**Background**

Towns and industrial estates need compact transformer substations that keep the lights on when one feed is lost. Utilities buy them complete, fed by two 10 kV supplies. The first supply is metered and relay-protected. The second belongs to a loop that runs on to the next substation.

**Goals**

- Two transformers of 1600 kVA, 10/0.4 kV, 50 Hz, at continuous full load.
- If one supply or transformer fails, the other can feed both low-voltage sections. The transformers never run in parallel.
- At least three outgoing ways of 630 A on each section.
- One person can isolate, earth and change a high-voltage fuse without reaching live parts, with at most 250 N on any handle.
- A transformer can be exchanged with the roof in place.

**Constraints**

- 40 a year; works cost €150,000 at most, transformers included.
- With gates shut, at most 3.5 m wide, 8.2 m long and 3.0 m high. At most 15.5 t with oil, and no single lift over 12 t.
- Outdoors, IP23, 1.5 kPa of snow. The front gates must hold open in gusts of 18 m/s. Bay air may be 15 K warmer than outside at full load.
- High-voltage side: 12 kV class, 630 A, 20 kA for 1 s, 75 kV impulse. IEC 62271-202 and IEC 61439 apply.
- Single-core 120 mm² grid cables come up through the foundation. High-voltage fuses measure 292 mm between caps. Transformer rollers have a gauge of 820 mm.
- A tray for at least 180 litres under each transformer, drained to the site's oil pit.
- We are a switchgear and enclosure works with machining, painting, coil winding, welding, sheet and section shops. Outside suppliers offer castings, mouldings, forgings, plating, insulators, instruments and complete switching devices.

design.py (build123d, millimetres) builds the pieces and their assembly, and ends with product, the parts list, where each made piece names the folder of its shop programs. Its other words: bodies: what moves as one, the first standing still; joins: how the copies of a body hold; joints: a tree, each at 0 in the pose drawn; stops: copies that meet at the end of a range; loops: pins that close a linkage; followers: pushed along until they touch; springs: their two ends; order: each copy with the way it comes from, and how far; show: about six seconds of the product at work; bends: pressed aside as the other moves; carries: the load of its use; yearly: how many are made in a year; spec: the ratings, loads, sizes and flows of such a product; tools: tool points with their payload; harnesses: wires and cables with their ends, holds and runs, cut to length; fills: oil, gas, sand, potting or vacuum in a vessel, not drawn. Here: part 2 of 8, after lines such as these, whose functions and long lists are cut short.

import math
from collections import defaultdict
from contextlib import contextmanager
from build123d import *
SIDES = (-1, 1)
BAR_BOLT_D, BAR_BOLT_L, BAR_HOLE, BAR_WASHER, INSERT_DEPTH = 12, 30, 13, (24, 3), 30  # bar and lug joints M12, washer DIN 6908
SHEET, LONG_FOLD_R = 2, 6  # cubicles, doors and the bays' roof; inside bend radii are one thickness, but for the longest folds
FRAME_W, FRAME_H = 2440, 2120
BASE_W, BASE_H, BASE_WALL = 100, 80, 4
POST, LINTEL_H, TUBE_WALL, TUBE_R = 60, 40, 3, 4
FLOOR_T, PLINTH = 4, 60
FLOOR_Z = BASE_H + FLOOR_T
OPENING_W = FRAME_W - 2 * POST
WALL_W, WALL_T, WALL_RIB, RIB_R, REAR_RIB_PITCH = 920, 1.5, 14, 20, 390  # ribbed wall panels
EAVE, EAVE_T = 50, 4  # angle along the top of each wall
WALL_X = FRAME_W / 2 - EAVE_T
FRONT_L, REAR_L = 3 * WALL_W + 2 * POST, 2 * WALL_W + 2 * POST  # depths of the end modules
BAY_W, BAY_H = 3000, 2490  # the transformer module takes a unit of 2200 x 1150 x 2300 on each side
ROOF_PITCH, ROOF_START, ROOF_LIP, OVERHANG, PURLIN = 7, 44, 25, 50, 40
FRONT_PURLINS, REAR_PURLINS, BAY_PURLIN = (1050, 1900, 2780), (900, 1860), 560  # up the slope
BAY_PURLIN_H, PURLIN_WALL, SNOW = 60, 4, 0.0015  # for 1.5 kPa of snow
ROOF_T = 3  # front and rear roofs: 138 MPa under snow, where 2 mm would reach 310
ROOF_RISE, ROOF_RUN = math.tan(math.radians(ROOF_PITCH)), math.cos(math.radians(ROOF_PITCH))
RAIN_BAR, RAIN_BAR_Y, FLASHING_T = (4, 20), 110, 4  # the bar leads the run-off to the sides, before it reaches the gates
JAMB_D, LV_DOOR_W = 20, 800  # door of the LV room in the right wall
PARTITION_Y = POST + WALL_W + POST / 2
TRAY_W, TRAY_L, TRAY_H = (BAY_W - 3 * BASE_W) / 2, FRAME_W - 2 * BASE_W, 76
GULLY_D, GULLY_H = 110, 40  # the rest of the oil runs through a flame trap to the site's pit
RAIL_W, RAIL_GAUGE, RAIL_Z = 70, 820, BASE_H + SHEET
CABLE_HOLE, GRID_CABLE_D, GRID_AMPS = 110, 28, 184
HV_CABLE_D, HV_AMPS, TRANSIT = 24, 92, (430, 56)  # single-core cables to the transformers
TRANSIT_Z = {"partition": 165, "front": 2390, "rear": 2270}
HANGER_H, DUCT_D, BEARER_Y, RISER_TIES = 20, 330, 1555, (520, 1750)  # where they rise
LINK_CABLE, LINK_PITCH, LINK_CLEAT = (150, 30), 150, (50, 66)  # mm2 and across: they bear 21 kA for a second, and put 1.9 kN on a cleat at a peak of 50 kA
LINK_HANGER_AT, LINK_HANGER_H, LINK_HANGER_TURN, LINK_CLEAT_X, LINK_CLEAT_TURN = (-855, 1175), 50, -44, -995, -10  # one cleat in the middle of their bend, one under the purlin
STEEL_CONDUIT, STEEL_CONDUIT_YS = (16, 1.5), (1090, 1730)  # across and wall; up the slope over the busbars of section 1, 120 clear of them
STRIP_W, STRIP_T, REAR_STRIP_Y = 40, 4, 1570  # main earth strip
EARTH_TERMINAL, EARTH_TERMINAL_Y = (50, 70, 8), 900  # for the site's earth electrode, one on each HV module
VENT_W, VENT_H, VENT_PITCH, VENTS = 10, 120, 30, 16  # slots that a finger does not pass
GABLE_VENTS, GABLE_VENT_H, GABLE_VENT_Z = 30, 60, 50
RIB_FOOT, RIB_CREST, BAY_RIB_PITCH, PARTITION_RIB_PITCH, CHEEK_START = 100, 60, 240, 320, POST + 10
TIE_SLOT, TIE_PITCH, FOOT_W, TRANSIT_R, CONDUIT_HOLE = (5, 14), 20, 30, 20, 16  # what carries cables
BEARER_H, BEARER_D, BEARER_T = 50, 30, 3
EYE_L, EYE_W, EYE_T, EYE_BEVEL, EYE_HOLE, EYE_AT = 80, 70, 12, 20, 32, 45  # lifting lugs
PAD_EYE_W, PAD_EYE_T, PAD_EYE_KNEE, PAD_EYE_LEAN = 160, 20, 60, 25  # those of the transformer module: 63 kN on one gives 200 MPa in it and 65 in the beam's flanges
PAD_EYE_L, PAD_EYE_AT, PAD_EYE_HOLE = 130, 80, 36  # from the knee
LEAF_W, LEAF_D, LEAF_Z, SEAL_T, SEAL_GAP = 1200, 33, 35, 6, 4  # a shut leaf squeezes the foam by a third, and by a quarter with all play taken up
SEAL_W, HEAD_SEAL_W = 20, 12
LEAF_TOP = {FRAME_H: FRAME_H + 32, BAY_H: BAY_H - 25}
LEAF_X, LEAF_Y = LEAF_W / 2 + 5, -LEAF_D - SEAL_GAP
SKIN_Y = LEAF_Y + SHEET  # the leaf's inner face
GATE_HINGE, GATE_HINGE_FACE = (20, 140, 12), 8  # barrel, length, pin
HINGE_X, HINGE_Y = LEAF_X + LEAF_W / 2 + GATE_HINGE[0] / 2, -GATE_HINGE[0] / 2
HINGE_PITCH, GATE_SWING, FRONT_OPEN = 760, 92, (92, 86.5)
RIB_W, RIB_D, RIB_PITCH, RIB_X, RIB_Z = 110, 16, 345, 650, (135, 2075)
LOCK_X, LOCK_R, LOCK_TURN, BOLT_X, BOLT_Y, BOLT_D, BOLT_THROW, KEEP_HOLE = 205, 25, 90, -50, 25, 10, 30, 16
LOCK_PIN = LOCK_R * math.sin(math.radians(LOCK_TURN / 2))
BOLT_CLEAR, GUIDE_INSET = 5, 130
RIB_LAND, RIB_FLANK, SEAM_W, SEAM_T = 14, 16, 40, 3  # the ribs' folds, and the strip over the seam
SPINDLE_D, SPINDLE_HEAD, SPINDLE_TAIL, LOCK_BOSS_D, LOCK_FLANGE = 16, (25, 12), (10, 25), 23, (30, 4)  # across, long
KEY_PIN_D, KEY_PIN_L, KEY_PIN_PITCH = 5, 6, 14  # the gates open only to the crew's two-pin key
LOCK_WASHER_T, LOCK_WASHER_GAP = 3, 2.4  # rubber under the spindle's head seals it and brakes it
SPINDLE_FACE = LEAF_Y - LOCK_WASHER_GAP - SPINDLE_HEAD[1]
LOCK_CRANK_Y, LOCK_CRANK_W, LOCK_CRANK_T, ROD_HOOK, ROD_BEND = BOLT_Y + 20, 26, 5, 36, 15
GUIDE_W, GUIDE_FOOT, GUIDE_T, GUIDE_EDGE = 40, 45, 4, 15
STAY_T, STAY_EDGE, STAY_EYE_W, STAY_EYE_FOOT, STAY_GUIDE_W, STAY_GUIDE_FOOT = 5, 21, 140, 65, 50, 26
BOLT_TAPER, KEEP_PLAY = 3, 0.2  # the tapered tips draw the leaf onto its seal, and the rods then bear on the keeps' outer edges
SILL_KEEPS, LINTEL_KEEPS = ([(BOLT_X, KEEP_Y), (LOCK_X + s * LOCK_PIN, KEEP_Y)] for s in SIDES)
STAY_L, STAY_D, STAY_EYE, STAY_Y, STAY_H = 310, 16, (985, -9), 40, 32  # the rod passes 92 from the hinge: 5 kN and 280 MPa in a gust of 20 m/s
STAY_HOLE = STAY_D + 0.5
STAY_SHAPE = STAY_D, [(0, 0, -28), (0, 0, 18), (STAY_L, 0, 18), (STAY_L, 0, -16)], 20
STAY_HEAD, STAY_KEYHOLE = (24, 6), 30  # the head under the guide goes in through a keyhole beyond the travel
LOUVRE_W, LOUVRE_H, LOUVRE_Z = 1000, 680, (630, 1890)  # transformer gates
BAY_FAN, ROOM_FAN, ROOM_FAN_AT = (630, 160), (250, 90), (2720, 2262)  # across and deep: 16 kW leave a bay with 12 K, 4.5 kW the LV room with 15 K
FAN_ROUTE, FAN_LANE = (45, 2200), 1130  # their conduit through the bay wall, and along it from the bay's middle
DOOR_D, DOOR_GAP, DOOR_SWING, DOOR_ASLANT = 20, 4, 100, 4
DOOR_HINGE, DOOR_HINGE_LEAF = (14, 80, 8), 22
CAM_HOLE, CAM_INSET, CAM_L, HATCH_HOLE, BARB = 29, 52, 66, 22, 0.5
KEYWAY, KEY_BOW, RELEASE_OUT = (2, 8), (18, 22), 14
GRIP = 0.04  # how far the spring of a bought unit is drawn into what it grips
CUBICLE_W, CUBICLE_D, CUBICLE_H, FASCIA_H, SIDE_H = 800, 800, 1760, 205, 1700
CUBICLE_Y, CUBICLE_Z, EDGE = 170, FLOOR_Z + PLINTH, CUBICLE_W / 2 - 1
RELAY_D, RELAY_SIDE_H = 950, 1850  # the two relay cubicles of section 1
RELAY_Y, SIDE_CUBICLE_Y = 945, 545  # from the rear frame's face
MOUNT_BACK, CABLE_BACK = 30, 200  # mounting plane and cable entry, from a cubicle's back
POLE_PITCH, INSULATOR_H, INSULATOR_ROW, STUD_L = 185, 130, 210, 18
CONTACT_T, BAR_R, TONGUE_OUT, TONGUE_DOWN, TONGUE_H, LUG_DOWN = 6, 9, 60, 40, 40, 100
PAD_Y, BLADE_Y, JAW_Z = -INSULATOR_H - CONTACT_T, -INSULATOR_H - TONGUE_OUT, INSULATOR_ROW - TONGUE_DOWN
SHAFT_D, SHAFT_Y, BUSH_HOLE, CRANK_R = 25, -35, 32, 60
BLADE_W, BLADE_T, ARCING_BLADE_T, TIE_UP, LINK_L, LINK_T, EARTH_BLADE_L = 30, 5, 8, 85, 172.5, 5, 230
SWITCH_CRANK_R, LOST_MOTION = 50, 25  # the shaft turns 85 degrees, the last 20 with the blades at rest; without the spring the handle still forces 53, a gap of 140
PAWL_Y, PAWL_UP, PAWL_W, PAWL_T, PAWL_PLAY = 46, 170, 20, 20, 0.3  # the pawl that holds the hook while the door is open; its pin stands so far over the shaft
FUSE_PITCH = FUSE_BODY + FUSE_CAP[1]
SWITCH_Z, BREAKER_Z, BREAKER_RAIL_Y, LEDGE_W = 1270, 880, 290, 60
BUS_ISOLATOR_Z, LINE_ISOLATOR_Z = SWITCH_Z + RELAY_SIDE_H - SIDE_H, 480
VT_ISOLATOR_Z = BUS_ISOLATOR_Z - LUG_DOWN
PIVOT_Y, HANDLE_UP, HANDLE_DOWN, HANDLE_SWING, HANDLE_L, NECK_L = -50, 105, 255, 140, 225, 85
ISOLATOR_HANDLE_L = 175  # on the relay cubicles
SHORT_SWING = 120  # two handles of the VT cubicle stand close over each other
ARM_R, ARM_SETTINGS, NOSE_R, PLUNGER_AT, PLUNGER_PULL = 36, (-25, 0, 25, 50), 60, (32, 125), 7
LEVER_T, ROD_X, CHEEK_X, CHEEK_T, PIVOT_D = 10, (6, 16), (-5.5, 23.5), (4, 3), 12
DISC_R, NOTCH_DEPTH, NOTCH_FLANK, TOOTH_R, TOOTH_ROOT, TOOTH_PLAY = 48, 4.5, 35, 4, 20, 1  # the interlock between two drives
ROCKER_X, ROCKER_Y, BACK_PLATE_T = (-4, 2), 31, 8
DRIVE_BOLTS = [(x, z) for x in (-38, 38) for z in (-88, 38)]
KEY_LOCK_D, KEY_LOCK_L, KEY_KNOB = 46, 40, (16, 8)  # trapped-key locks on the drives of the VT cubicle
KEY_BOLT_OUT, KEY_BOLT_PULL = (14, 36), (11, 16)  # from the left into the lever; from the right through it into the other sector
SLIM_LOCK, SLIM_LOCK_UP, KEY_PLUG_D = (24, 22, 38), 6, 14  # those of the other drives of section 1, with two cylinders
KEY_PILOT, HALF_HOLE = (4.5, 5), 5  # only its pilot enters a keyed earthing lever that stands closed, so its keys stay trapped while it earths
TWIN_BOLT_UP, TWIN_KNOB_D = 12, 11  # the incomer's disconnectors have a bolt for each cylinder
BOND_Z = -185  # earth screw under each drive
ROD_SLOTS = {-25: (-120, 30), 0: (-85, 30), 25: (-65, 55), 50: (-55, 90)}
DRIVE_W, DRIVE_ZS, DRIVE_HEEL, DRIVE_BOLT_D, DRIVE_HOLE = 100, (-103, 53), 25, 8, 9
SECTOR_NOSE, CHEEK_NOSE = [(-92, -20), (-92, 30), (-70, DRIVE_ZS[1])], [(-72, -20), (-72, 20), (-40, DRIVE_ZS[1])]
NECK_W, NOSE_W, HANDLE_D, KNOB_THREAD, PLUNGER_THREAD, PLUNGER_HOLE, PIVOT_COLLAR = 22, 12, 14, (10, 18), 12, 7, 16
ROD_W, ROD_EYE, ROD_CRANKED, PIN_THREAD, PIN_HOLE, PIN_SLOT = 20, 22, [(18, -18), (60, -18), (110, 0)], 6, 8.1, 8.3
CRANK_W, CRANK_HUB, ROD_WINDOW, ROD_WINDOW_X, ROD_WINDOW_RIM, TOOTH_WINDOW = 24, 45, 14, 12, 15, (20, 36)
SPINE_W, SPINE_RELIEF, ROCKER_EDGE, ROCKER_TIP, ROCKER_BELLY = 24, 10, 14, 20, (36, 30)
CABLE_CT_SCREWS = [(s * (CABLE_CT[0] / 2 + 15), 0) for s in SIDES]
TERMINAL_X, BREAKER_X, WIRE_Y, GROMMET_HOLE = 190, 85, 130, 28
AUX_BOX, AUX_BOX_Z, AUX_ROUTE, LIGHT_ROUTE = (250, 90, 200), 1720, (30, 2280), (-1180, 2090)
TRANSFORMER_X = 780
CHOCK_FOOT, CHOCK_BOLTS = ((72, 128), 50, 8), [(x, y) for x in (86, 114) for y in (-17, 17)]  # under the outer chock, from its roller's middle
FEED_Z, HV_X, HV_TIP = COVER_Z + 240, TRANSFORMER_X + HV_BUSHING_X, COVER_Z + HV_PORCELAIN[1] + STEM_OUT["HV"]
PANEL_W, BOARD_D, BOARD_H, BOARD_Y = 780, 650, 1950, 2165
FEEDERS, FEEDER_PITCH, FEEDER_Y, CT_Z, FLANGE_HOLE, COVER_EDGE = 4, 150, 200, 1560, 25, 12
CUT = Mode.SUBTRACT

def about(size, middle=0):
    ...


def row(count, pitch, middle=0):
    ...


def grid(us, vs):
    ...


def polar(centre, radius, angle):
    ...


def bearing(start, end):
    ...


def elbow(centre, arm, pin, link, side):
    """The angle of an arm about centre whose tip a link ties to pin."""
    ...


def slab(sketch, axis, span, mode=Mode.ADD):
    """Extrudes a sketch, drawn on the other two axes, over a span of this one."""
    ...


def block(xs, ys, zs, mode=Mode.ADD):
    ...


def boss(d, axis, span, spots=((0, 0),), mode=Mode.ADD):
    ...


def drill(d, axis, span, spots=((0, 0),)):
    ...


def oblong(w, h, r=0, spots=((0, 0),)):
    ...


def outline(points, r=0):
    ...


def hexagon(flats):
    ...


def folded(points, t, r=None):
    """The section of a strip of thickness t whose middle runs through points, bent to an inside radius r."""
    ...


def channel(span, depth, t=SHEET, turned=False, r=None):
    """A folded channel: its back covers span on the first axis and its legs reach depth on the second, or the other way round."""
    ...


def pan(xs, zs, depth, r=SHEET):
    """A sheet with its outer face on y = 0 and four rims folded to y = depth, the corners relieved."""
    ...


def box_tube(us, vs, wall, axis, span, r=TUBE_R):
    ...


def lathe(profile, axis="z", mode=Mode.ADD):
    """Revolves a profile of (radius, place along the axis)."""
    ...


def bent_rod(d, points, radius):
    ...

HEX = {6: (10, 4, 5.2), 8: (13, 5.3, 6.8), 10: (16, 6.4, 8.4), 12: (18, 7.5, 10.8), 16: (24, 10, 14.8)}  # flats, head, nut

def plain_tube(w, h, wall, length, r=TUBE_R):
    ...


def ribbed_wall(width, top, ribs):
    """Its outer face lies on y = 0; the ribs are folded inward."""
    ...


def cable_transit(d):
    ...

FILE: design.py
def make_floor_transit():
    return cable_transit(GRID_CABLE_D)


def make_grommet():
    r = GROMMET_HOLE / 2
    with BuildPart() as grommet:
        lathe([(r - 3, -4), (r - 0.5, -4), (r + 1, -1), (r + 1, 0), (r, 0), (r, SHEET), (r + 3, SHEET), (r + 2, SHEET + 3), (r - 3, SHEET + 3)])
    return grommet.part


def make_cable_duct():
    leg = TRANSIT[0] / 2 + 30
    half = [(leg + FOOT_W, SHEET / 2), (leg, SHEET / 2), (leg, DUCT_D)]
    with BuildPart() as duct:
        slab(folded([(-x, y) for x, y in half] + half[::-1], SHEET), "z", (FLOOR_Z, RISER_TIES[1] + 50))
        slab(tie_slots(0, RISER_TIES), "y", about(SHEET, DUCT_D), CUT)
    return duct.part


def tie_slots(middle, vs):
    return oblong(*TIE_SLOT, TIE_SLOT[0], grid([x for pole in row(3, POLE_PITCH, middle) for x in about(TIE_PITCH, pole)], vs))


def hanger_strap(pitch, high, wide):
    leg = pitch + 2 * TIE_PITCH
    half = [(leg + FOOT_W, -SHEET / 2), (leg, -SHEET / 2), (leg, SHEET / 2 - high)]
    with BuildPart() as hanger:
        slab(folded([(-x, z) for x, z in half] + half[::-1], SHEET), "y", about(wide))
    return hanger.part


def make_cable_hanger():
    with BuildPart() as hanger:
        add(hanger_strap(POLE_PITCH, HANGER_H, PURLIN))
        slab(tie_slots(0, [0]), "z", (-HANGER_H, 0), CUT)
    return hanger.part


def make_link_hanger():
    return hanger_strap(LINK_PITCH, LINK_HANGER_H, LINK_CLEAT[0] + 10)


def make_link_cleat():
    """Its weld plate lies on z = 0. Plate, jaws, cover strap and four bolts are drawn as one."""
    wide, high = LINK_CLEAT
    with BuildPart() as cleat:
        slab(oblong(2 * LINK_PITCH + high, wide, 4), "z", (-high, 0))
        for x in row(4, LINK_PITCH / 2):
            slab(Pos(x, 0) * hexagon(HEX[10][0]), "z", (-high - HEX[10][1], -high))
        drill(LINK_CABLE[1], "y", about(wide), grid(row(3, LINK_PITCH), [-high / 2]))
    return cleat.part


def make_steel_conduit():
    d, wall = STEEL_CONDUIT
    with BuildPart() as tube:
        boss(d, "y", STEEL_CONDUIT_YS)
        drill(d - 2 * wall, "y", STEEL_CONDUIT_YS)
    return tube.part


def make_bay_partition():
    with BuildPart() as partition:
        add(ribbed_wall(2 * (WALL_X - WALL_T), BAY_H, row(6, PARTITION_RIB_PITCH)))
        drill(CONDUIT_HOLE, "y", (0, WALL_T), [(-FAN_LANE, FAN_ROUTE[1])])
    return partition.part


def floor_plate(ys, transits, width=OPENING_W):
    block(about(width), ys, (0, FLOOR_T))
    if transits:
        drill(KEEP_HOLE, "z", (0, FLOOR_T), SILL_KEEPS)
        slab(oblong(*TRANSIT, TRANSIT_R, transits), "z", (0, FLOOR_T), CUT)


FRONT_ENTRIES, REAR_ENTRY = grid(about(2 * CUBICLE_W), [CUBICLE_Y + CUBICLE_D - CABLE_BACK]), (0, RELAY_Y + RELAY_D - CABLE_BACK)
FEEDER_XS = [x for s in SIDES for x in row(FEEDERS, FEEDER_PITCH, s * PANEL_W)]


def make_front_floor():
    with BuildPart() as floor:
        floor_plate((TUBE_R, PARTITION_Y + POST / 2), FRONT_ENTRIES)
    return floor.part


def make_lv_floor():
    with BuildPart() as floor:
        floor_plate((PARTITION_Y + POST / 2, FRONT_L - POST - 1), (), 2 * (WALL_X - JAMB_D - 1))
        drill(CABLE_HOLE, "z", (0, FLOOR_T), grid(FEEDER_XS, [BOARD_Y + FEEDER_Y]))
    return floor.part


def make_rear_floor():
    with BuildPart() as floor:
        floor_plate((TUBE_R, REAR_L - TUBE_R), [REAR_ENTRY])
        drill(6, "z", (0, FLOOR_T), [(x, REAR_ENTRY[1] + y) for x, y in CABLE_CT_SCREWS])
    return floor.part


def make_long_plinth():
    return plain_tube(PLINTH, PLINTH, TUBE_WALL, 3 * CUBICLE_W)


def make_middle_plinth():
    return plain_tube(PLINTH, PLINTH, TUBE_WALL, 2 * CUBICLE_W)


def make_cable_bearer():
    """A ladder with two rungs, between the wall and the cubicle's side."""
    low, high = RISER_TIES
    with BuildPart() as bearer:
        slab(channel((WALL_RIB - WALL_X, -EDGE), BEARER_D, BEARER_T), "z", (low - BEARER_H / 2, high + BEARER_H / 2))
        block((WALL_RIB - WALL_X + BEARER_D, -EDGE - BEARER_D), (0, BEARER_T), (low + BEARER_H / 2, high - BEARER_H / 2), CUT)
        slab(tie_slots(-HV_X, RISER_TIES), "y", (0, BEARER_T), CUT)
    return bearer.part


def make_short_plinth():
    return plain_tube(PLINTH, PLINTH, TUBE_WALL, CUBICLE_W)


def make_end_plinth():
    return plain_tube(PLINTH, PLINTH, TUBE_WALL, CUBICLE_W - 2 * PLINTH)


FASCIA_TOP, EAVE_X = CUBICLE_Z + CUBICLE_H + FASCIA_H, FRAME_W / 2 - EAVE - 1


def make_end_screen():
    """Closes the transformer 1 cubicle up to the roof, toward the gates and over its fascia."""
    y, x = SIDE_CUBICLE_Y - EDGE - SHEET / 2, -(CUBICLE_W + SHEET) / 2
    purlin, end = ROOF_START + REAR_PURLINS[0] - 32, RELAY_Y + 3 * SHEET
    under_roof = [(at, round(roof_height(at) - down)) for at, down in ((end, PURLIN + 3), (purlin, PURLIN + 3), (purlin, 3), (0, 3))]
    with BuildPart() as screen:
        slab(folded([(-EAVE_X, y), (x, y), (x, end)], SHEET), "z", (FASCIA_TOP, BAY_H))
        block((WALL_T - WALL_X, x - 3 * SHEET), about(SHEET, y), (CUBICLE_Z + SIDE_H - FOOT_W, FRAME_H - EAVE_T - 1))
        slab(outline([(0, 0), (end, 0), *under_roof]), "x", about(FRAME_W), Mode.INTERSECT)
    return screen.part


def make_bus_screen():
    """Closes the slot between the fascias of the relay cubicles and the purlin over them."""
    top = round(roof_height(RELAY_Y) - PURLIN) - 4
    with BuildPart() as screen:
        block((-CUBICLE_W / 2, WALL_X - 2 * SHEET), (0, SHEET), (FASCIA_TOP, top))
        block((EAVE_X, FRAME_W), (0, SHEET), (FASCIA_TOP, FRAME_H + 1), CUT)
    return screen.part


def make_earth_strip():
    with BuildPart() as strip:
        block(about(OPENING_W), about(STRIP_W), (0, STRIP_T))
    return strip.part


def make_earth_terminal():
    w, length, t = EARTH_TERMINAL
    with BuildPart() as terminal:
        block(about(w), (-length, 0), about(t))
        fillet(terminal.edges().filter_by(Axis.Z).group_by(Axis.Y)[0], 8)
        drill(BAR_HOLE, "z", about(t), [(0, w / 2 - length)])
    return terminal.part


def make_jamb():
    with BuildPart() as jamb:
        box_tube(about(POST), (0, JAMB_D), SHEET, "z", (BASE_H, FRAME_H - EAVE_T))
    return jamb.part


def roof_height(y):
    return FRAME_H + (y - ROOF_START) * ROOF_RISE


def make_hv_partition():
    left, right, inner = WALL_RIB - WALL_X, WALL_X - JAMB_D, FRAME_W / 2 - EAVE - 1
    shoulder, top = FRAME_H - EAVE_T - 1, round(roof_height(PARTITION_Y)) - 2
    with BuildPart() as partition:
        slab(outline([(left, FLOOR_Z), (right, FLOOR_Z), (right, shoulder), (inner, shoulder), (inner, top), (-inner, top), (-inner, shoulder), (left, shoulder)]), "y", (0, SHEET))
        slab(oblong(*TRANSIT, TRANSIT_R, [(0, TRANSIT_Z["partition"])]), "y", (0, SHEET), CUT)
        drill(GROMMET_HOLE, "y", (0, SHEET), [LIGHT_ROUTE])
    return partition.part


def roof_cheek(length):
    with BuildPart() as cheek:
        slab(outline([(CHEEK_START, FRAME_H), (length, FRAME_H), (length, roof_height(length)), (CHEEK_START, roof_height(CHEEK_START))]), "x", about(SHEET))
    return cheek.part


def make_front_roof_cheek():
    return roof_cheek(FRONT_L)


def make_fan_cheek():
    with BuildPart() as cheek:
        add(make_front_roof_cheek())
        drill(ROOM_FAN[0] + 1, "x", about(SHEET), [ROOM_FAN_AT])
    return cheek.part


def make_rear_roof_cheek():
    return roof_cheek(REAR_L)


def make_gable():
    half, low = FRAME_W / 2, OVERHANG * ROOF_RISE
    with BuildPart() as gable:
        slab(outline([(-half, 0), (half, 0), (half, low), (0, low + half * ROOF_RISE), (-half, low)]), "x", about(SHEET))
        slab(oblong(VENT_W, GABLE_VENT_H, VENT_W, grid(row(GABLE_VENTS, VENT_PITCH), [GABLE_VENT_Z])), "x", about(SHEET), CUT)  # the hottest air leaves here
    return gable.part


def make_purlin():
    return plain_tube(PURLIN, PURLIN, PURLIN_WALL, 2 * (WALL_X - SHEET))


def make_bay_purlin():
    return plain_tube(PURLIN, BAY_PURLIN_H, PURLIN_WALL, BAY_W - 2 * (EAVE_T + SHEET))


def roof_sheet(width, run, t=SHEET):
    """Its top lies on z = 0, with a drip lip down each side."""
    with BuildPart() as roof:
        slab(channel(about(width), -ROOF_LIP, t, r=LONG_FOLD_R), "y", (0, math.floor(2 * run / ROOF_RUN) / 2))
    return roof.part


def make_front_roof():
    return roof_sheet(FRAME_W + 2 * (LONG_FOLD_R + ROOF_T), FRONT_L - ROOF_START - 3, ROOF_T)


def make_rear_roof():
    return roof_sheet(FRAME_W + 2 * (LONG_FOLD_R + ROOF_T), REAR_L - ROOF_START - 3, ROOF_T)


def make_rain_bar():
    with BuildPart() as bar:
        block(about(FRAME_W + OVERHANG), about(RAIN_BAR[0]), (0, RAIN_BAR[1]))
    return bar.part


def make_roof_flashing():
    """Closes the step from the rear roof up to the eave of the bays."""
    with BuildPart() as flashing:
        block(about(FRAME_W), (REAR_L - FLASHING_T, REAR_L), (round(roof_height(REAR_L - 3) + ROOF_T, 1), BAY_H - EAVE / 2))
    return flashing.part


def make_bay_roof():
    with BuildPart() as roof:
        add(roof_sheet(BAY_W + 2 * OVERHANG, FRAME_W / 2 + OVERHANG))
        ridge = (FRAME_W / 2 + OVERHANG) / ROOF_RUN
        for s in SIDES:  # the lips stop short of the ridge
            block(about(2 * (LONG_FOLD_R + SHEET + 1), s * (BAY_W / 2 + OVERHANG)), about(10, round(ridge)), (-ROOF_LIP, 0), CUT)
    return roof.part


def make_lifting_lug():
    with BuildPart() as lug:
        block(about(EYE_T), (-EYE_L, 0), about(EYE_W))
        chamfer(lug.edges().filter_by(Axis.X).group_by(Axis.Y)[0], EYE_BEVEL)
        drill(EYE_HOLE, "x", about(EYE_T), [(-EYE_AT, 0)])
    return lug.part


def make_pad_eye():
    """It lies flat on the base beam and is welded all round, along the beam's corners; over the beam it leans out to take a shackle."""
    knee = (-PAD_EYE_T / 2, PAD_EYE_KNEE)
    with BuildPart() as eye:
        slab(folded([(knee[0], 2 * TUBE_R - BASE_H / 2), knee, polar(knee, PAD_EYE_L, 90 + PAD_EYE_LEAN)], PAD_EYE_T, 2 * PAD_EYE_T), "x", about(PAD_EYE_W))
        chamfer(eye.edges().filter_by(lambda edge: abs(edge.length - PAD_EYE_T) < 0.01).sort_by(Axis.Z)[-2:], 2 * EYE_BEVEL)
        with Locations(Location((0, *polar(knee, PAD_EYE_AT, 90 + PAD_EYE_LEAN)), (90 + PAD_EYE_LEAN, 0, 0))):
            Cylinder(PAD_EYE_HOLE / 2, 2 * PAD_EYE_T, mode=CUT)
    return eye.part


def make_oil_tray():
    with BuildPart() as tray:  # the corners are welded tight, and so are the notches round the rails
        pan(about(TRAY_L), about(TRAY_W), TRAY_H, LONG_FOLD_R)
        slab(oblong(RAIL_W, RAIL_W, TUBE_R, grid(about(RAIL_GAUGE), [RAIL_Z - RAIL_W / 2])), "z", about(TRAY_W), CUT)
        drill(GULLY_D + 1, "y", (0, SHEET))
    return tray.part


def make_oil_gully():
    r = GULLY_D / 2
    with BuildPart() as gully:
        lathe([(r - 5, 0), (r, 0), (r, SHEET), (r + 15, SHEET), (r + 15, 5), (r, 5), (r, GULLY_H), (0, GULLY_H), (0, GULLY_H - 4), (r - 5, GULLY_H - 4)])
        for angle in row(12, 15):
            slab(Rot(0, 0, angle) * oblong(2 * GULLY_D, 3), "z", (6, GULLY_H - 6), CUT)
    return gully.part


def make_transformer_rail():
    """Its outer end is tapped for the foot of a chock."""
    roller = TRANSFORMER_X + RAIL_GAUGE / 2 - (TRAY_W + BASE_W) / 2
    with BuildPart() as rail:
        add(plain_tube(RAIL_W, RAIL_W, BASE_WALL, TRAY_W))
        drill(6, "z", (RAIL_W - BASE_WALL, RAIL_W), [(roller + x, y) for x, y in CHOCK_BOLTS])
    return rail.part


# ---------------------------------------------------------------- Gates and doors


def lock_height(top):
    return (FLOOR_Z + top - LINTEL_H) / 2


def gate_leaf(top, lock, louvres=()):
    with BuildPart() as leaf:
        pan(about(LEAF_W), (LEAF_Z, LEAF_TOP[top]), LEAF_D, LONG_FOLD_R)
        if lock:
            drill(SPINDLE_D + 1, "y", (0, SHEET), [(LOCK_X - LEAF_X, lock_height(top))])
        if louvres:
            slab(oblong(LOUVRE_W + 1, LOUVRE_H + 1, 0, grid([0], louvres)), "y", (0, SHEET), CUT)
    return leaf.part


def make_left_leaf():
    return gate_leaf(FRAME_H, False)


def make_right_leaf():
    return gate_leaf(FRAME_H, True)


def make_left_bay_leaf():
    return gate_leaf(BAY_H, False, LOUVRE_Z)


def make_right_bay_leaf():
    return gate_leaf(BAY_H, True, LOUVRE_Z)


def make_leaf_rib():
    near, far = WALL_T / 2, RIB_D - WALL_T / 2
    half = [(RIB_W / 2, near), (RIB_W / 2 - RIB_LAND, near), (RIB_W / 2 - RIB_LAND - RIB_FLANK, far)]
    with BuildPart() as rib:
        slab(folded([(-x, y) for x, y in half] + half[::-1], WALL_T, LONG_FOLD_R), "z", RIB_Z)
    return rib.part


def cover_strip(top):
    with BuildPart() as strip:
        block(about(SEAM_W), (-SEAM_T, 0), (LEAF_Z, LEAF_TOP[top]))
    return strip.part


def make_cover_strip():
    return cover_strip(FRAME_H)


def make_bay_cover_strip():
    return cover_strip(BAY_H)


def make_louvre():
    with BuildPart() as louvre:
        block(about(LOUVRE_W + 40), (-SHEET, 0), about(LOUVRE_H + 40))
        block(about(LOUVRE_W), (0, LEAF_D), about(LOUVRE_H))
        block(about(LOUVRE_W - 3), (-SHEET, LEAF_D), about(LOUVRE_H - 3), CUT)
        for z in row(20, 33.5):
            slab(outline([(0, z - 18), (LEAF_D, z + 16.5), (LEAF_D, z + 18), (0, z - 16.5)]), "x", about(LOUVRE_W - 3))
    return louvre.part


def axial_fan(d, depth):
    """Ring, guard, motor and impeller behind a plate that ends on y = 0, drawn as one."""
    boss(d, "y", (0, depth))
    drill(d - 2 * SHEET, "y", (-SHEET, depth))
    boss(d / 4, "y", (depth / 4, depth))
    for angle in row(3, 60):
        slab(Rot(0, 0, angle) * oblong(d - 20, d / 8, d / 20), "y", about(SHEET, depth / 3))
    for angle in row(6, 30):
        slab(Rot(0, 0, angle) * oblong(d - SHEET, 4), "y", (depth - 4, depth))


def make_fan_louvre():
    with BuildPart() as louvre:
        with Locations((0, -LEAF_D - SHEET, 0)):
            add(make_louvre())
        block(about(LOUVRE_W), (-SHEET, 0), about(LOUVRE_H))
        axial_fan(*BAY_FAN)
    return louvre.part


def make_room_fan():
    side = ROOM_FAN[0] + 30
    with BuildPart() as fan:
        block(about(side), (-SHEET - DOOR_D, 0), about(side))
        block(about(side - 2 * SHEET), (-SHEET - DOOR_D, -SHEET), about(side - 2 * SHEET), CUT)
        axial_fan(*ROOM_FAN)
        for z in row(14, 18):
            slab(outline([(-DOOR_D, z - 10), (-4, z + 8.5), (-4, z + 10), (-DOOR_D, z - 8.5)]), "x", about(side - SHEET))
    return fan.part


def gate_seal(top):
    """A closed ring. Where the leaves stand higher than the lintel, a deep head run reaches to their skins."""
    edge, head = LEAF_X + LEAF_W / 2 + 2, min(top - TUBE_R, LEAF_TOP[top] + 9)
    with BuildPart() as seal:
        block(about(2 * edge), (-SEAL_T, 0), (LEAF_Z - 9, head))
        block(about(2 * (edge - SEAL_W)), (-SEAL_T, 0), (LEAF_Z - 9 + SEAL_W, head - SEAL_W), CUT)
        if LEAF_TOP[top] > top:
            slab(oblong(LEAF_W - 2 * (SHEET + LONG_FOLD_R), HEAD_SEAL_W, 0, grid(about(2 * LEAF_X), [head - HEAD_SEAL_W / 2])), "y", (SKIN_Y - 1, 0))
    return seal.part


def make_gate_seal():
    return gate_seal(FRAME_H)


def make_bay_gate_seal():
    return gate_seal(BAY_H)


def hinge_half(d, length, pin, side, leaf):
    """Half of a weld-on bullet hinge, whose welding leaf covers the spans (xs, ys); the lower one, side -1, carries the pin."""
    with BuildPart() as half:
        boss(d, "z", (0, side * length / 2))
        fillet(half.edges().filter_by(GeomType.CIRCLE).sort_by(Axis.Z)[0 if side < 0 else -1], 0.35 * d)
        block(*leaf, (0, side * (length - d) / 2))
        if side < 0:
            boss(pin, "z", (0, 0.35 * length))
        else:
            drill(pin + 0.2, "z", (0, 0.35 * length + 1))
    return half.part


def gate_hinge(side):
    return hinge_half(*GATE_HINGE, side, ((0, GATE_HINGE[0] / 2), about(GATE_HINGE_FACE)))


def door_hinge(side, hand):
    """Both leaves lie in the seam: the upper one on the door's rim, the lower one on the stile's."""
    return hinge_half(*DOOR_HINGE, side, ((0, -side * hand * DOOR_GAP / 2), (0, DOOR_HINGE_LEAF)))


def make_gate_hinge_pin():
    return gate_hinge(-1)


def make_gate_hinge_socket():
    return gate_hinge(1)


def make_door_hinge_pin():
    return door_hinge(-1, -1)


def make_door_hinge_socket():
    return door_hinge(1, -1)


def make_right_hinge_pin():
    return door_hinge(-1, 1)


def make_right_hinge_socket():
    return door_hinge(1, 1)


def make_lock_boss():
    span = (SKIN_Y, LOCK_CRANK_Y)
    with BuildPart() as tube:
        boss(LOCK_BOSS_D, "y", span)
        boss(LOCK_FLANGE[0], "y", (SKIN_Y, SKIN_Y + LOCK_FLANGE[1]))
        drill(SPINDLE_D, "y", span)
    return tube.part


def make_lock_spindle():
    with BuildPart() as spindle:
        boss(SPINDLE_HEAD[0], "y", (SPINDLE_FACE, LEAF_Y - LOCK_WASHER_GAP))
        boss(SPINDLE_D - 0.3, "y", (SPINDLE_FACE, LOCK_CRANK_Y))
        boss(SPINDLE_TAIL[0], "y", (LOCK_CRANK_Y, LOCK_CRANK_Y + SPINDLE_TAIL[1]))
        for end, bevel in ((0, 1.5), (-1, 1)):
            chamfer(spindle.edges().sort_by(Axis.Y)[end], bevel)
        drill(KEY_PIN_D, "y", (SPINDLE_FACE, SPINDLE_FACE + KEY_PIN_L), grid([0], about(KEY_PIN_PITCH)))
    return spindle.part


def make_lock_washer():
    span = (LEAF_Y - LOCK_WASHER_T, LEAF_Y)
    with BuildPart() as washer:
        boss(SPINDLE_HEAD[0] - 1, "y", span)
        drill(SPINDLE_D, "y", span)
    return washer.part


def make_lock_crank():
    through = (0, LOCK_CRANK_T)
    with BuildPart() as crank:
        slab(oblong(2 * LOCK_R + LOCK_CRANK_W, LOCK_CRANK_W, LOCK_CRANK_W / 2), "y", through)
        drill(SPINDLE_TAIL[0], "y", through)
        drill(BOLT_D + 0.4, "y", through, grid(about(2 * LOCK_R), [0]))
    return crank.part


def lock_rod_shape(top):
    return BOLT_D, [(0, ROD_HOOK, 0), (0, 0, 0), (0, 0, round(lock_height(top) - FLOOR_Z - BOLT_CLEAR + LOCK_PIN))], ROD_BEND


def lock_rod(top):
    with BuildPart() as rod:
        bent_rod(*lock_rod_shape(top))
        chamfer([end.edge() for end in rod.faces().filter_by(GeomType.PLANE)], BOLT_TAPER)
    return rod.part


def make_lock_rod():
    return lock_rod(FRAME_H)


def make_bay_lock_rod():
    return lock_rod(BAY_H)


def make_rod_guide():
    reach = BOLT_Y - SKIN_Y
    with BuildPart() as guide:
        slab(folded([(GUIDE_T / 2, -GUIDE_FOOT), (GUIDE_T / 2, 0), (reach + GUIDE_EDGE, 0)], GUIDE_T), "x", about(GUIDE_W))
        drill(BOLT_D + 0.6, "z", about(GUIDE_T), [(0, reach)])
    return guide.part


def make_shoot_bolt_case():
    with BuildPart() as case:  # the drawn-back tip lies on z = 0
        block(about(36), (SKIN_Y, SKIN_Y + 3), (-140, -30))
        block(about(4), (SKIN_Y, BOLT_Y), (-140, -30))
        boss(18, "z", (-140, -30), [(0, BOLT_Y)])
        drill(BOLT_D + 0.2, "z", (-120, -30), [(0, BOLT_Y)])
        drill(BOLT_D - GRIP, "z", (-140, -120), [(0, BOLT_Y)])
        block(about(6.4), (BOLT_Y, BOLT_Y + 10), (-78, -72 + BOLT_THROW), CUT)
    return case.part


def make_shoot_bolt():
    with BuildPart() as bolt:
        boss(BOLT_D, "z", (-150, 0), [(0, BOLT_Y)])
        chamfer(bolt.edges().filter_by(GeomType.CIRCLE), BOLT_TAPER)
        boss(6, "y", (BOLT_Y, BOLT_Y + 35), [(0, -75)])
    return bolt.part


def stay_ends(angle):
    """Where the right leaf's stay is hooked, and where it runs in its guide, with the leaf open by angle."""
    hinge = (HINGE_X, HINGE_Y)
    eye = polar(hinge, math.dist(hinge, STAY_EYE), bearing(hinge, STAY_EYE) + angle)
    return eye, (eye[0] - math.sqrt(STAY_L**2 - (STAY_Y - eye[1]) ** 2), STAY_Y)


STAY_SLOT = [stay_ends(angle)[1][0] for angle in (0, GATE_SWING)]


def make_stay_rod():
    end = STAY_SHAPE[1][-1][2]
    with BuildPart() as rod:
        bent_rod(*STAY_SHAPE)
        boss(STAY_HEAD[0], "z", (end, end + STAY_HEAD[1]), [(STAY_L, 0)])
    return rod.part


def make_stay_eye():
    back = SKIN_Y - STAY_EYE[1] + STAY_T / 2
    with BuildPart() as eye:
        slab(folded([(back, -STAY_EYE_FOOT), (back, -STAY_T / 2), (STAY_EDGE, -STAY_T / 2)], STAY_T), "x", about(STAY_EYE_W))
        fillet(eye.edges().filter_by(Axis.Z).group_by(Axis.Y)[-1], 10)
        drill(STAY_HOLE, "z", (-STAY_T, 0))
    return eye.part


def make_stay_guide():
    travel, foot = STAY_SLOT[1] - STAY_SLOT[0] + STAY_KEYHOLE, STAY_T / 2 - STAY_H
    leg = round(travel) / 2 + STAY_EDGE + 2 * STAY_T
    half = [(leg + STAY_GUIDE_FOOT, foot), (leg, foot), (leg, -STAY_T / 2)]
    with BuildPart() as guide:
        slab(folded([(-x, z) for x, z in half] + half[::-1], STAY_T), "y", about(STAY_GUIDE_W))
        slab(oblong(travel + STAY_D + 0.4, STAY_D + 0.4, STAY_D), "z", (-STAY_T, 0), CUT)
        drill(STAY_HEAD[0] + 1, "z", (-STAY_T, 0), [(-travel / 2, 0)])
    return guide.part


def make_cam_lock_barrel():
    """A steel case whose flange is welded all round behind the door. Its plug goes in after painting."""
    r, flange, depth = CAM_HOLE / 2 - 0.1, CAM_HOLE / 2 + 4, DOOR_D - 0.1
    with BuildPart() as barrel:
        lathe([(0, -6), (12, -6), (r, -2), (r, SHEET), (flange, SHEET), (flange, 5), (11, 5), (11, depth), (0, depth)], "y")
        drill(KEY_PLUG_D + 0.2, "y", (-6, depth))
    return barrel.part


def make_cam_lock_plug():
    with BuildPart() as plug:
        lathe([(0, -10), (9, -10), (10, -6.1), (7, -6.1), (7, DOOR_D), (0, DOOR_D)], "y")
        keyways(-10)
        slab(oblong(CAM_L + 9, 18, 9, [((CAM_L - 9) / 2, 0)]), "y", (DOOR_D, DOOR_D + 3))
        slab(hexagon(10), "y", (DOOR_D, DOOR_D + 7))
    return plug.part


def make_plug_with_key():
    with BuildPart() as plug:  # the key is drawn as one with its plug
        add(make_cam_lock_plug())
        block(about(KEYWAY[0]), (-10, 0), about(KEYWAY[1]))
        key_bow(-10)
    return plug.part


LV_DOOR = {"xs": about(LV_DOOR_W - 2 * DOOR_GAP), "zs": (FLOOR_Z + DOOR_GAP, FRAME_H - EAVE - DOOR_GAP), "hinge": -1, "hinges": (350, 1800), "locks": (1100,), "vents": (250, 400, 550, 700, 1850)}


def lock_spots(door):
    return grid([door["xs"][door["hinge"] < 0] + door["hinge"] * door.get("inset", CAM_INSET)], door["locks"])


def door_pan(door):
    pan(door["xs"], door["zs"], DOOR_D)
    drill(CAM_HOLE, "y", (0, SHEET), lock_spots(door))


def make_lv_room_door():
    with BuildPart() as door:
        door_pan(LV_DOOR)
        slab(oblong(VENT_W, VENT_H, VENT_W, grid(row(VENTS, VENT_PITCH), LV_DOOR["vents"])), "y", (0, SHEET), CUT)
    return door.part


# ---------------------------------------------------------------- Hand drives


def linkage(x, z, shaft, swing=HANDLE_SWING, arm=CRANK_R):
    """A hand drive at x, z that turns a shaft at (y, z) through a rod: the lever hole to use, the rod, and the pins with the handle up and down."""
    pivot = (PIVOT_Y, z)
    slope = bearing(pivot, shaft) + math.degrees(math.asin(arm / math.dist(pivot, shaft)))
    setting = min(ARM_SETTINGS, key=lambda a: abs(a - slope))
    pins = [polar(pivot, ARM_R, 270 + setting + a) for a in about(swing)]
    half = math.degrees(math.asin(math.dist(*pins) / (2 * arm)))
    length = 5 * round(math.dist(pins[0], polar(shaft, arm, slope + 90 + half)) / 5)
    cranks = [elbow(shaft, arm, pin, length, -1) % 360 for pin in pins]
    return {"x": x, "z": z, "shaft": shaft, "swing": swing, "setting": setting, "rod": length, "pins": pins, "cranks": cranks, "arm": arm}


def earthing(x, z, depth, contact_z, proud=0, shut=0, swing=HANDLE_SWING):
    """The same for an earthing shaft whose blades, at the angle shut, meet tongues at contact_z."""
    contact = (depth - MOUNT_BACK + BLADE_Y - proud, contact_z)
    return {**linkage(x, z, polar(contact, -EARTH_BLADE_L, shut), swing), "shut": shut}


ROTOR_Y = RELAY_D - MOUNT_BACK + BLADE_Y
TERMINAL_Z = SWITCH_Z - INSULATOR_ROW - FUSE_PITCH
VT_TERMINAL_Z = VT_ISOLATOR_Z - INSULATOR_ROW
DRIVES = {
    "Switch rod": linkage(328, 1297, (CUBICLE_D - MOUNT_BACK + SHAFT_Y, SWITCH_Z), arm=SWITCH_CRANK_R),
    "Earthing rod": earthing(328, 783, CUBICLE_D, TERMINAL_Z - TONGUE_DOWN),
    "Fuse isolator rod": linkage(328, 1297, (CUBICLE_D - MOUNT_BACK + BLADE_Y, SWITCH_Z)),
    "Bus isolator rod": linkage(-344, 1100, (ROTOR_Y, BUS_ISOLATOR_Z)),
    "Line isolator rod": linkage(344, 1100, (ROTOR_Y, LINE_ISOLATOR_Z)),
    "Breaker earthing rod": earthing(-344, 565, RELAY_D, BUS_ISOLATOR_Z - INSULATOR_ROW - TONGUE_DOWN, CONTACT_T),
    "Line earthing rod": earthing(344, 565, RELAY_D, LINE_ISOLATOR_Z - INSULATOR_ROW - TONGUE_DOWN, CONTACT_T),
    "VT isolator rod": linkage(-344, 1330, (ROTOR_Y, VT_ISOLATOR_Z), SHORT_SWING),
    "VT earthing rod": earthing(-344, 920, RELAY_D, VT_TERMINAL_Z - TONGUE_DOWN, CONTACT_T, swing=SHORT_SWING),
    "Bus earthing rod": earthing(344, 920, RELAY_D, VT_ISOLATOR_Z + INSULATOR_ROW + TONGUE_DOWN, shut=-35),
}
PLUNGER_SPOT = polar((PIVOT_Y, 0), *PLUNGER_AT)
PAWL_SPOT = (PAWL_Y, DRIVES["Earthing rod"]["shaft"][1] + PAWL_UP)
TWIN_SPOT = (PLUNGER_SPOT[0], PLUNGER_SPOT[1] + TWIN_BOLT_UP)

INTERLOCKS = {  # how far a main drive stands over its earthing drive
    kind: DRIVES[main]["z"] - DRIVES[earth]["z"]
    for kind, main, earth in (("Switch", "Switch rod", "Earthing rod"), ("Incomer", "Line isolator rod", "Line earthing rod"), ("VT", "VT isolator rod", "VT earthing rod"))
}


def drive_cheek(s, shape):
    t = CHEEK_T[s > 0]
    x = CHEEK_X[s > 0] + s * t / 2
    with BuildPart() as cheek:
        slab(folded([(s * DRIVE_W / 2, -t / 2), (x, -t / 2), (x, 2 * PIVOT_Y)], t), "z", DRIVE_ZS)
        slab(outline([(0, DRIVE_ZS[0]), (-DRIVE_HEEL, DRIVE_ZS[0]), *shape, (0, DRIVE_ZS[1])]), "x", about(DRIVE_W), Mode.INTERSECT)
        drill(DRIVE_HOLE, "y", (-t, 0), DRIVE_BOLTS)
        drill(PIVOT_D, "x", about(DRIVE_W), [(PIVOT_Y, 0)])
    return cheek.part


def drive_sector(s, hole=PLUNGER_THREAD):
    with BuildPart() as sector:
        add(drive_cheek(s, SECTOR_NOSE))
        drill(hole, "x", about(DRIVE_W), [PLUNGER_SPOT])
    return sector.part


def make_drive_sector():
    return drive_sector(-1)


def make_lock_sector():
    return drive_sector(1)


def make_keep_sector():
    return drive_sector(-1, PLUNGER_HOLE)


def make_twin_sector():
    with BuildPart() as sector:
        add(make_drive_sector())
        drill(PLUNGER_HOLE, "x", about(DRIVE_W), [TWIN_SPOT])
    return sector.part


def make_red_drive_sector():
    return make_drive_sector()


def make_drive_cheek():
    return drive_cheek(1, CHEEK_NOSE)


def back_plate(zs):
    low, high, span = ROD_SLOTS[ARM_SETTINGS[0]][0], ROD_SLOTS[ARM_SETTINGS[-1]][1], (SHEET, SHEET + BACK_PLATE_T)
    middles = [z + (low + high) / 2 for z in zs]
    slab(oblong(DRIVE_W, high - low + 2 * ROD_WINDOW_RIM, 6, grid([0], middles)), "y", span)
    slab(oblong(ROD_WINDOW, high - low, 4, grid([ROD_WINDOW_X], middles)), "y", span, CUT)
    slab(oblong(*TOOTH_WINDOW, 4, grid([ROCKER_X[1]], zs)), "y", span, CUT)  # for the rocker; the levers' noses bear above and below it
    drill(DRIVE_BOLT_D, "y", span, [(x, z + v) for z in zs for x, v in DRIVE_BOLTS])


def make_drive_back_plate():
    with BuildPart() as plate:
        back_plate([0])
    return plate.part


def interlock_plate(kind):
    """Backs two drives; a flange between them stiffens it and carries the rocker."""
    zs, span, lug_x = about(INTERLOCKS[kind]), (SHEET, SHEET + BACK_PLATE_T), -(LEVER_T + BACK_PLATE_T) / 2
    flange = [z + ROD_SLOTS[ARM_SETTINGS[k]][k] - s * (ROD_WINDOW_RIM + SPINE_RELIEF) for z, s, k in zip(zs, SIDES, (-1, 0))]
    with BuildPart() as plate:
        block((-DRIVE_W / 2, SPINE_W - DRIVE_W / 2), span, zs)
        back_plate(zs)
        slab(folded([(-DRIVE_W / 2, sum(span) / 2), (lug_x, sum(span) / 2), (lug_x, ROCKER_Y + ROCKER_EDGE)], BACK_PLATE_T, 1.5 * BACK_PLATE_T), "z", flange)
        drill(PIN_THREAD, "x", about(BACK_PLATE_T, lug_x), [(ROCKER_Y, 0)])
        drill(DRIVE_HOLE, "y", span, [(DRIVE_BOLTS[0][0], zs[1] + BOND_Z)])
    return plate.part


def make_switch_interlock_plate():
    return interlock_plate("Switch")


def make_incomer_interlock_plate():
    return interlock_plate("Incomer")


def make_vt_interlock_plate():
    return interlock_plate("VT")


def rocker(kind):
    """While one tooth rides on a lever's rim, the other is held in the notch of the other lever, which therefore stays open."""
    half = INTERLOCKS[kind] / 2
    seat = (PIVOT_Y + DISC_R + TOOTH_R - NOTCH_DEPTH - ROCKER_Y, half)
    lifted = polar((0, 0), math.hypot(*seat), bearing((0, 0), seat) - math.degrees((NOTCH_DEPTH + TOOTH_PLAY) / half))
    spine = [(-ROCKER_EDGE, half + ROCKER_EDGE), (ROCKER_TIP - ROCKER_EDGE, half + ROCKER_EDGE), ROCKER_BELLY]
    with BuildPart() as arm:
        slab(outline([(y, -z) for y, z in spine] + spine[::-1], 5), "x", ROCKER_X)
        for y, z in (lifted, (seat[0], -half)):
            slab(outline([*grid([y], about(2 * TOOTH_R, z)), *grid([-ROCKER_EDGE / 2], about(TOOTH_ROOT, z)[::-1])]), "x", ROCKER_X)
            boss(2 * TOOTH_R, "x", ROCKER_X, [(y, z)])
        drill(PIN_HOLE, "x", ROCKER_X)
    return arm.part


def make_switch_rocker():
    return rocker("Switch")


def make_incomer_rocker():
    return rocker("Incomer")


def make_vt_rocker():
    return rocker("VT")


def make_drive_pivot():
    (left, right), proud = CHEEK_X, 3
    with BuildPart() as pin:
        boss(PIVOT_D - 0.08, "x", (left - CHEEK_T[0] - proud, right + CHEEK_T[1] + proud))
        chamfer(pin.edges().filter_by(GeomType.CIRCLE), 1)
        boss(PIVOT_COLLAR, "x", (-left, right))
    return pin.part


def hand_lever(up, swing, shut_hole=PLUNGER_HOLE):
    """Its neck lies along y and swings down from the angle up. Two noses stop it on the stile; four tapped holes suit rods at different slopes."""
    touch = math.degrees(math.acos((-PIVOT_Y - NOSE_W / 2) / NOSE_R))
    root = polar((0, 0), DISC_R + TOOTH_R - NOTCH_DEPTH - TOOTH_R / math.sin(math.radians(NOTCH_FLANK)), -up - swing)
    with BuildPart() as lever:
        with BuildSketch(Plane.YZ):
            Circle(DISC_R)
            Rectangle(NECK_L, NECK_W, align=(Align.MIN, Align.CENTER))
            for nose in (touch - up, -touch - up - swing):
                with Locations(polar((0, 0), NOSE_R / 2, nose)):
                    SlotCenterToCenter(NOSE_R, NOSE_W, rotation=nose)
        extrude(amount=LEVER_T / 2, both=True)
        slab(outline([root, *(polar(root, 18, a) for a in about(2 * NOTCH_FLANK, -up - swing))], 2), "x", about(LEVER_T), CUT)  # for the rocker
        drill(PIVOT_D, "x", about(LEVER_T))
        drill(PIN_THREAD, "x", about(LEVER_T), [polar((0, 0), ARM_R, 270 - up - swing / 2 + a) for a in ARM_SETTINGS])
        for d, a in ((shut_hole, 0), (PLUNGER_HOLE, swing)):
            drill(d, "x", about(LEVER_T), [polar((0, 0), PLUNGER_AT[0], PLUNGER_AT[1] - up - a)])
    return lever.part


def make_drive_lever():
    return hand_lever(HANDLE_UP, HANDLE_SWING)


def make_earthing_lever():
    return hand_lever(HANDLE_DOWN - HANDLE_SWING, HANDLE_SWING)


def make_keyed_drive_lever():
    pivot = (PIVOT_Y, 0)
    with BuildPart() as lever:
        add(make_drive_lever())
        drill(PLUNGER_HOLE, "x", about(LEVER_T), [polar((0, 0), math.dist(pivot, TWIN_SPOT), bearing(pivot, TWIN_SPOT) - HANDLE_UP - HANDLE_SWING)])
    return lever.part


def make_keyed_earthing_lever():
    return hand_lever(HANDLE_DOWN - HANDLE_SWING, HANDLE_SWING, HALF_HOLE)


def make_short_drive_lever():
    return hand_lever(HANDLE_UP, SHORT_SWING)


def make_short_earthing_lever():
    return hand_lever(HANDLE_DOWN - SHORT_SWING, SHORT_SWING)


def handle_bar(reach):
    (d, length), relief = KNOB_THREAD, 3
    with BuildPart() as handle:
        boss(HANDLE_D, "y", (NECK_L, reach))
        boss(d - 2.2, "y", (reach, reach + relief))
        boss(d, "y", (reach + relief, reach + length))
        chamfer(handle.edges().sort_by(Axis.Y)[-1], 1)
    return handle.part


def make_drive_handle():
    return handle_bar(HANDLE_L)


def make_isolator_handle():
    return handle_bar(ISOLATOR_HANDLE_L)


def make_earthing_handle():
    return make_drive_handle()


def make_black_knob():
    with BuildPart() as knob:
        lathe([(r, HANDLE_L + y) for r, y in ((5, 0), (11, 0), (17, 34), (16, 44), (10, 52), (0, 52), (0, 22), (5, 22))], "y")
    return knob.part


def make_red_knob():
    return make_black_knob()


def make_plunger_body():
    with BuildPart() as body:
        boss(PLUNGER_THREAD, "x", (CHEEK_X[0], -36))
        slab(hexagon(17), "x", (CHEEK_X[0] - 4, -20))
        drill(6.1, "x", (0, -36))
    return body.part


def make_plunger_pin():
    with BuildPart() as pin:
        lathe([(0, 1), (2.5, 1), (3, 0.5), (3, -36), (6, -36), (6, -39), (11, -42), (11, -46), (0, -47)], "x")
    return pin.part


def key_lock_body(sector_t):
    """It is screwed into a sector whose outer face lies on x = 0."""
    with BuildPart() as body:
        boss(KEY_LOCK_D, "x", (0, KEY_LOCK_L))
        fillet(body.edges().sort_by(Axis.X)[-1], 4)
        boss(PLUNGER_THREAD, "x", (-sector_t, 0))
        drill(6.1, "x", (-sector_t, KEY_LOCK_L))
    return body.part


def make_key_lock_body():
    return key_lock_body(CHEEK_T[1])


def make_short_lock_body():
    return key_lock_body(CHEEK_T[0])


def keyways(face, spots=((0, 0),)):
    slab(oblong(*KEYWAY, 0, spots), "y", (face, face + KEYWAY[1]), CUT)


def key_bow(face):
    """The part of a key that stands out of a cylinder's face."""
    slab(oblong(*KEY_BOW, 8, [(face - KEY_BOW[0] / 2 + 1, 0)]), "x", about(KEYWAY[0]))


def make_slim_lock_body():
    long, deep, high = SLIM_LOCK
    plugs = grid([long / 2], about(high / 2, SLIM_LOCK_UP))
    with BuildPart() as body:
        slab(oblong(deep, high, 3, [(0, SLIM_LOCK_UP)]), "x", (0, long))
        boss(KEY_PLUG_D, "y", (-deep / 2 - 5, 0), plugs)
        keyways(-deep / 2 - 5, plugs)
        boss(PLUNGER_THREAD, "x", (-CHEEK_T[0], 0))
        drill(6.1, "x", (-CHEEK_T[0], long))
    return body.part


def make_twin_lock_body():
    with BuildPart() as body:
        add(make_slim_lock_body())
        drill(6.1, "x", (0, SLIM_LOCK[0]), [(0, TWIN_BOLT_UP)])
    return body.part


def key_lock_bolt(out, long=KEY_LOCK_L, pilot=KEY_PILOT[1], knob=KEY_KNOB[0]):
    with BuildPart() as bolt:
        boss(KEY_PILOT[0], "x", (-out, 0))
        boss(6, "x", (pilot - out, long))
        boss(knob, "x", (long, long + KEY_KNOB[1]))
        chamfer([bolt.edges().sort_by(Axis.X)[k] for k in (0, -1)], 0.5)
    return bolt.part


def make_slim_lock_bolt():
    return key_lock_bolt(KEY_BOLT_OUT[0], SLIM_LOCK[0])


def make_twin_lock_bolt():
    return key_lock_bolt(KEY_BOLT_OUT[0], SLIM_LOCK[0], 0, TWIN_KNOB_D)


def make_short_lock_bolt():
    return key_lock_bolt(KEY_BOLT_OUT[0])


def make_key_lock_bolt():
    return key_lock_bolt(KEY_BOLT_OUT[1], pilot=0)


def drive_rod(name):
    """A flat rod, cranked to pass under the lever's pivot."""
    length = DRIVES[name]["rod"]
    spine = [(0, 0), *ROD_CRANKED, (length, 0)]
    with BuildPart() as rod:
        slab(folded(spine, ROD_W, 5), "x", ROD_X)
        boss(ROD_EYE, "x", ROD_X, [spine[0], spine[-1]])
        drill(PIN_HOLE, "x", ROD_X, [spine[0], spine[-1]])
    return rod.part


def make_switch_rod():
    """The far end of its slot pulls the switch shut. Opening, the near end tips the crank over centre and the spring runs ahead of the hand; if it does not, the near end pushes the blades open."""
    slot = [(DRIVES["Switch rod"]["rod"] - LOST_MOTION / 2, 0)]
    with BuildPart() as rod:
        add(drive_rod("Switch rod"))
        slab(oblong(LOST_MOTION + CRANK_W, CRANK_W, CRANK_W, slot), "x", ROD_X)
        slab(oblong(LOST_MOTION + PIN_SLOT, PIN_SLOT, PIN_SLOT, slot), "x", ROD_X, CUT)
    return rod.part


def make_earthing_rod():
    return drive_rod("Earthing rod")


def make_fuse_isolator_rod():
    return drive_rod("Fuse isolator rod")


def make_bus_isolator_rod():
    return drive_rod("Bus isolator rod")


def make_line_isolator_rod():
    return drive_rod("Line isolator rod")


def make_breaker_earthing_rod():
    return drive_rod("Breaker earthing rod")


def make_line_earthing_rod():
    return drive_rod("Line earthing rod")


def make_vt_isolator_rod():
    return drive_rod("VT isolator rod")


def make_vt_earthing_rod():
    return drive_rod("VT earthing rod")


def make_bus_earthing_rod():
    return drive_rod("Bus earthing rod")


def crank(t, hole, width=CRANK_W, hub=CRANK_HUB, reach=CRANK_R):
    with BuildPart() as arm:
        slab(oblong(reach + width, width, width / 2, [(reach / 2, 0)]), "x", about(t))
        boss(hub, "x", about(t))
        drill(SHAFT_D, "x", about(t))
        drill(hole, "x", about(t), [(reach, 0)])
    return arm.part


def make_drive_crank():
    return crank(LEVER_T, PIN_THREAD)
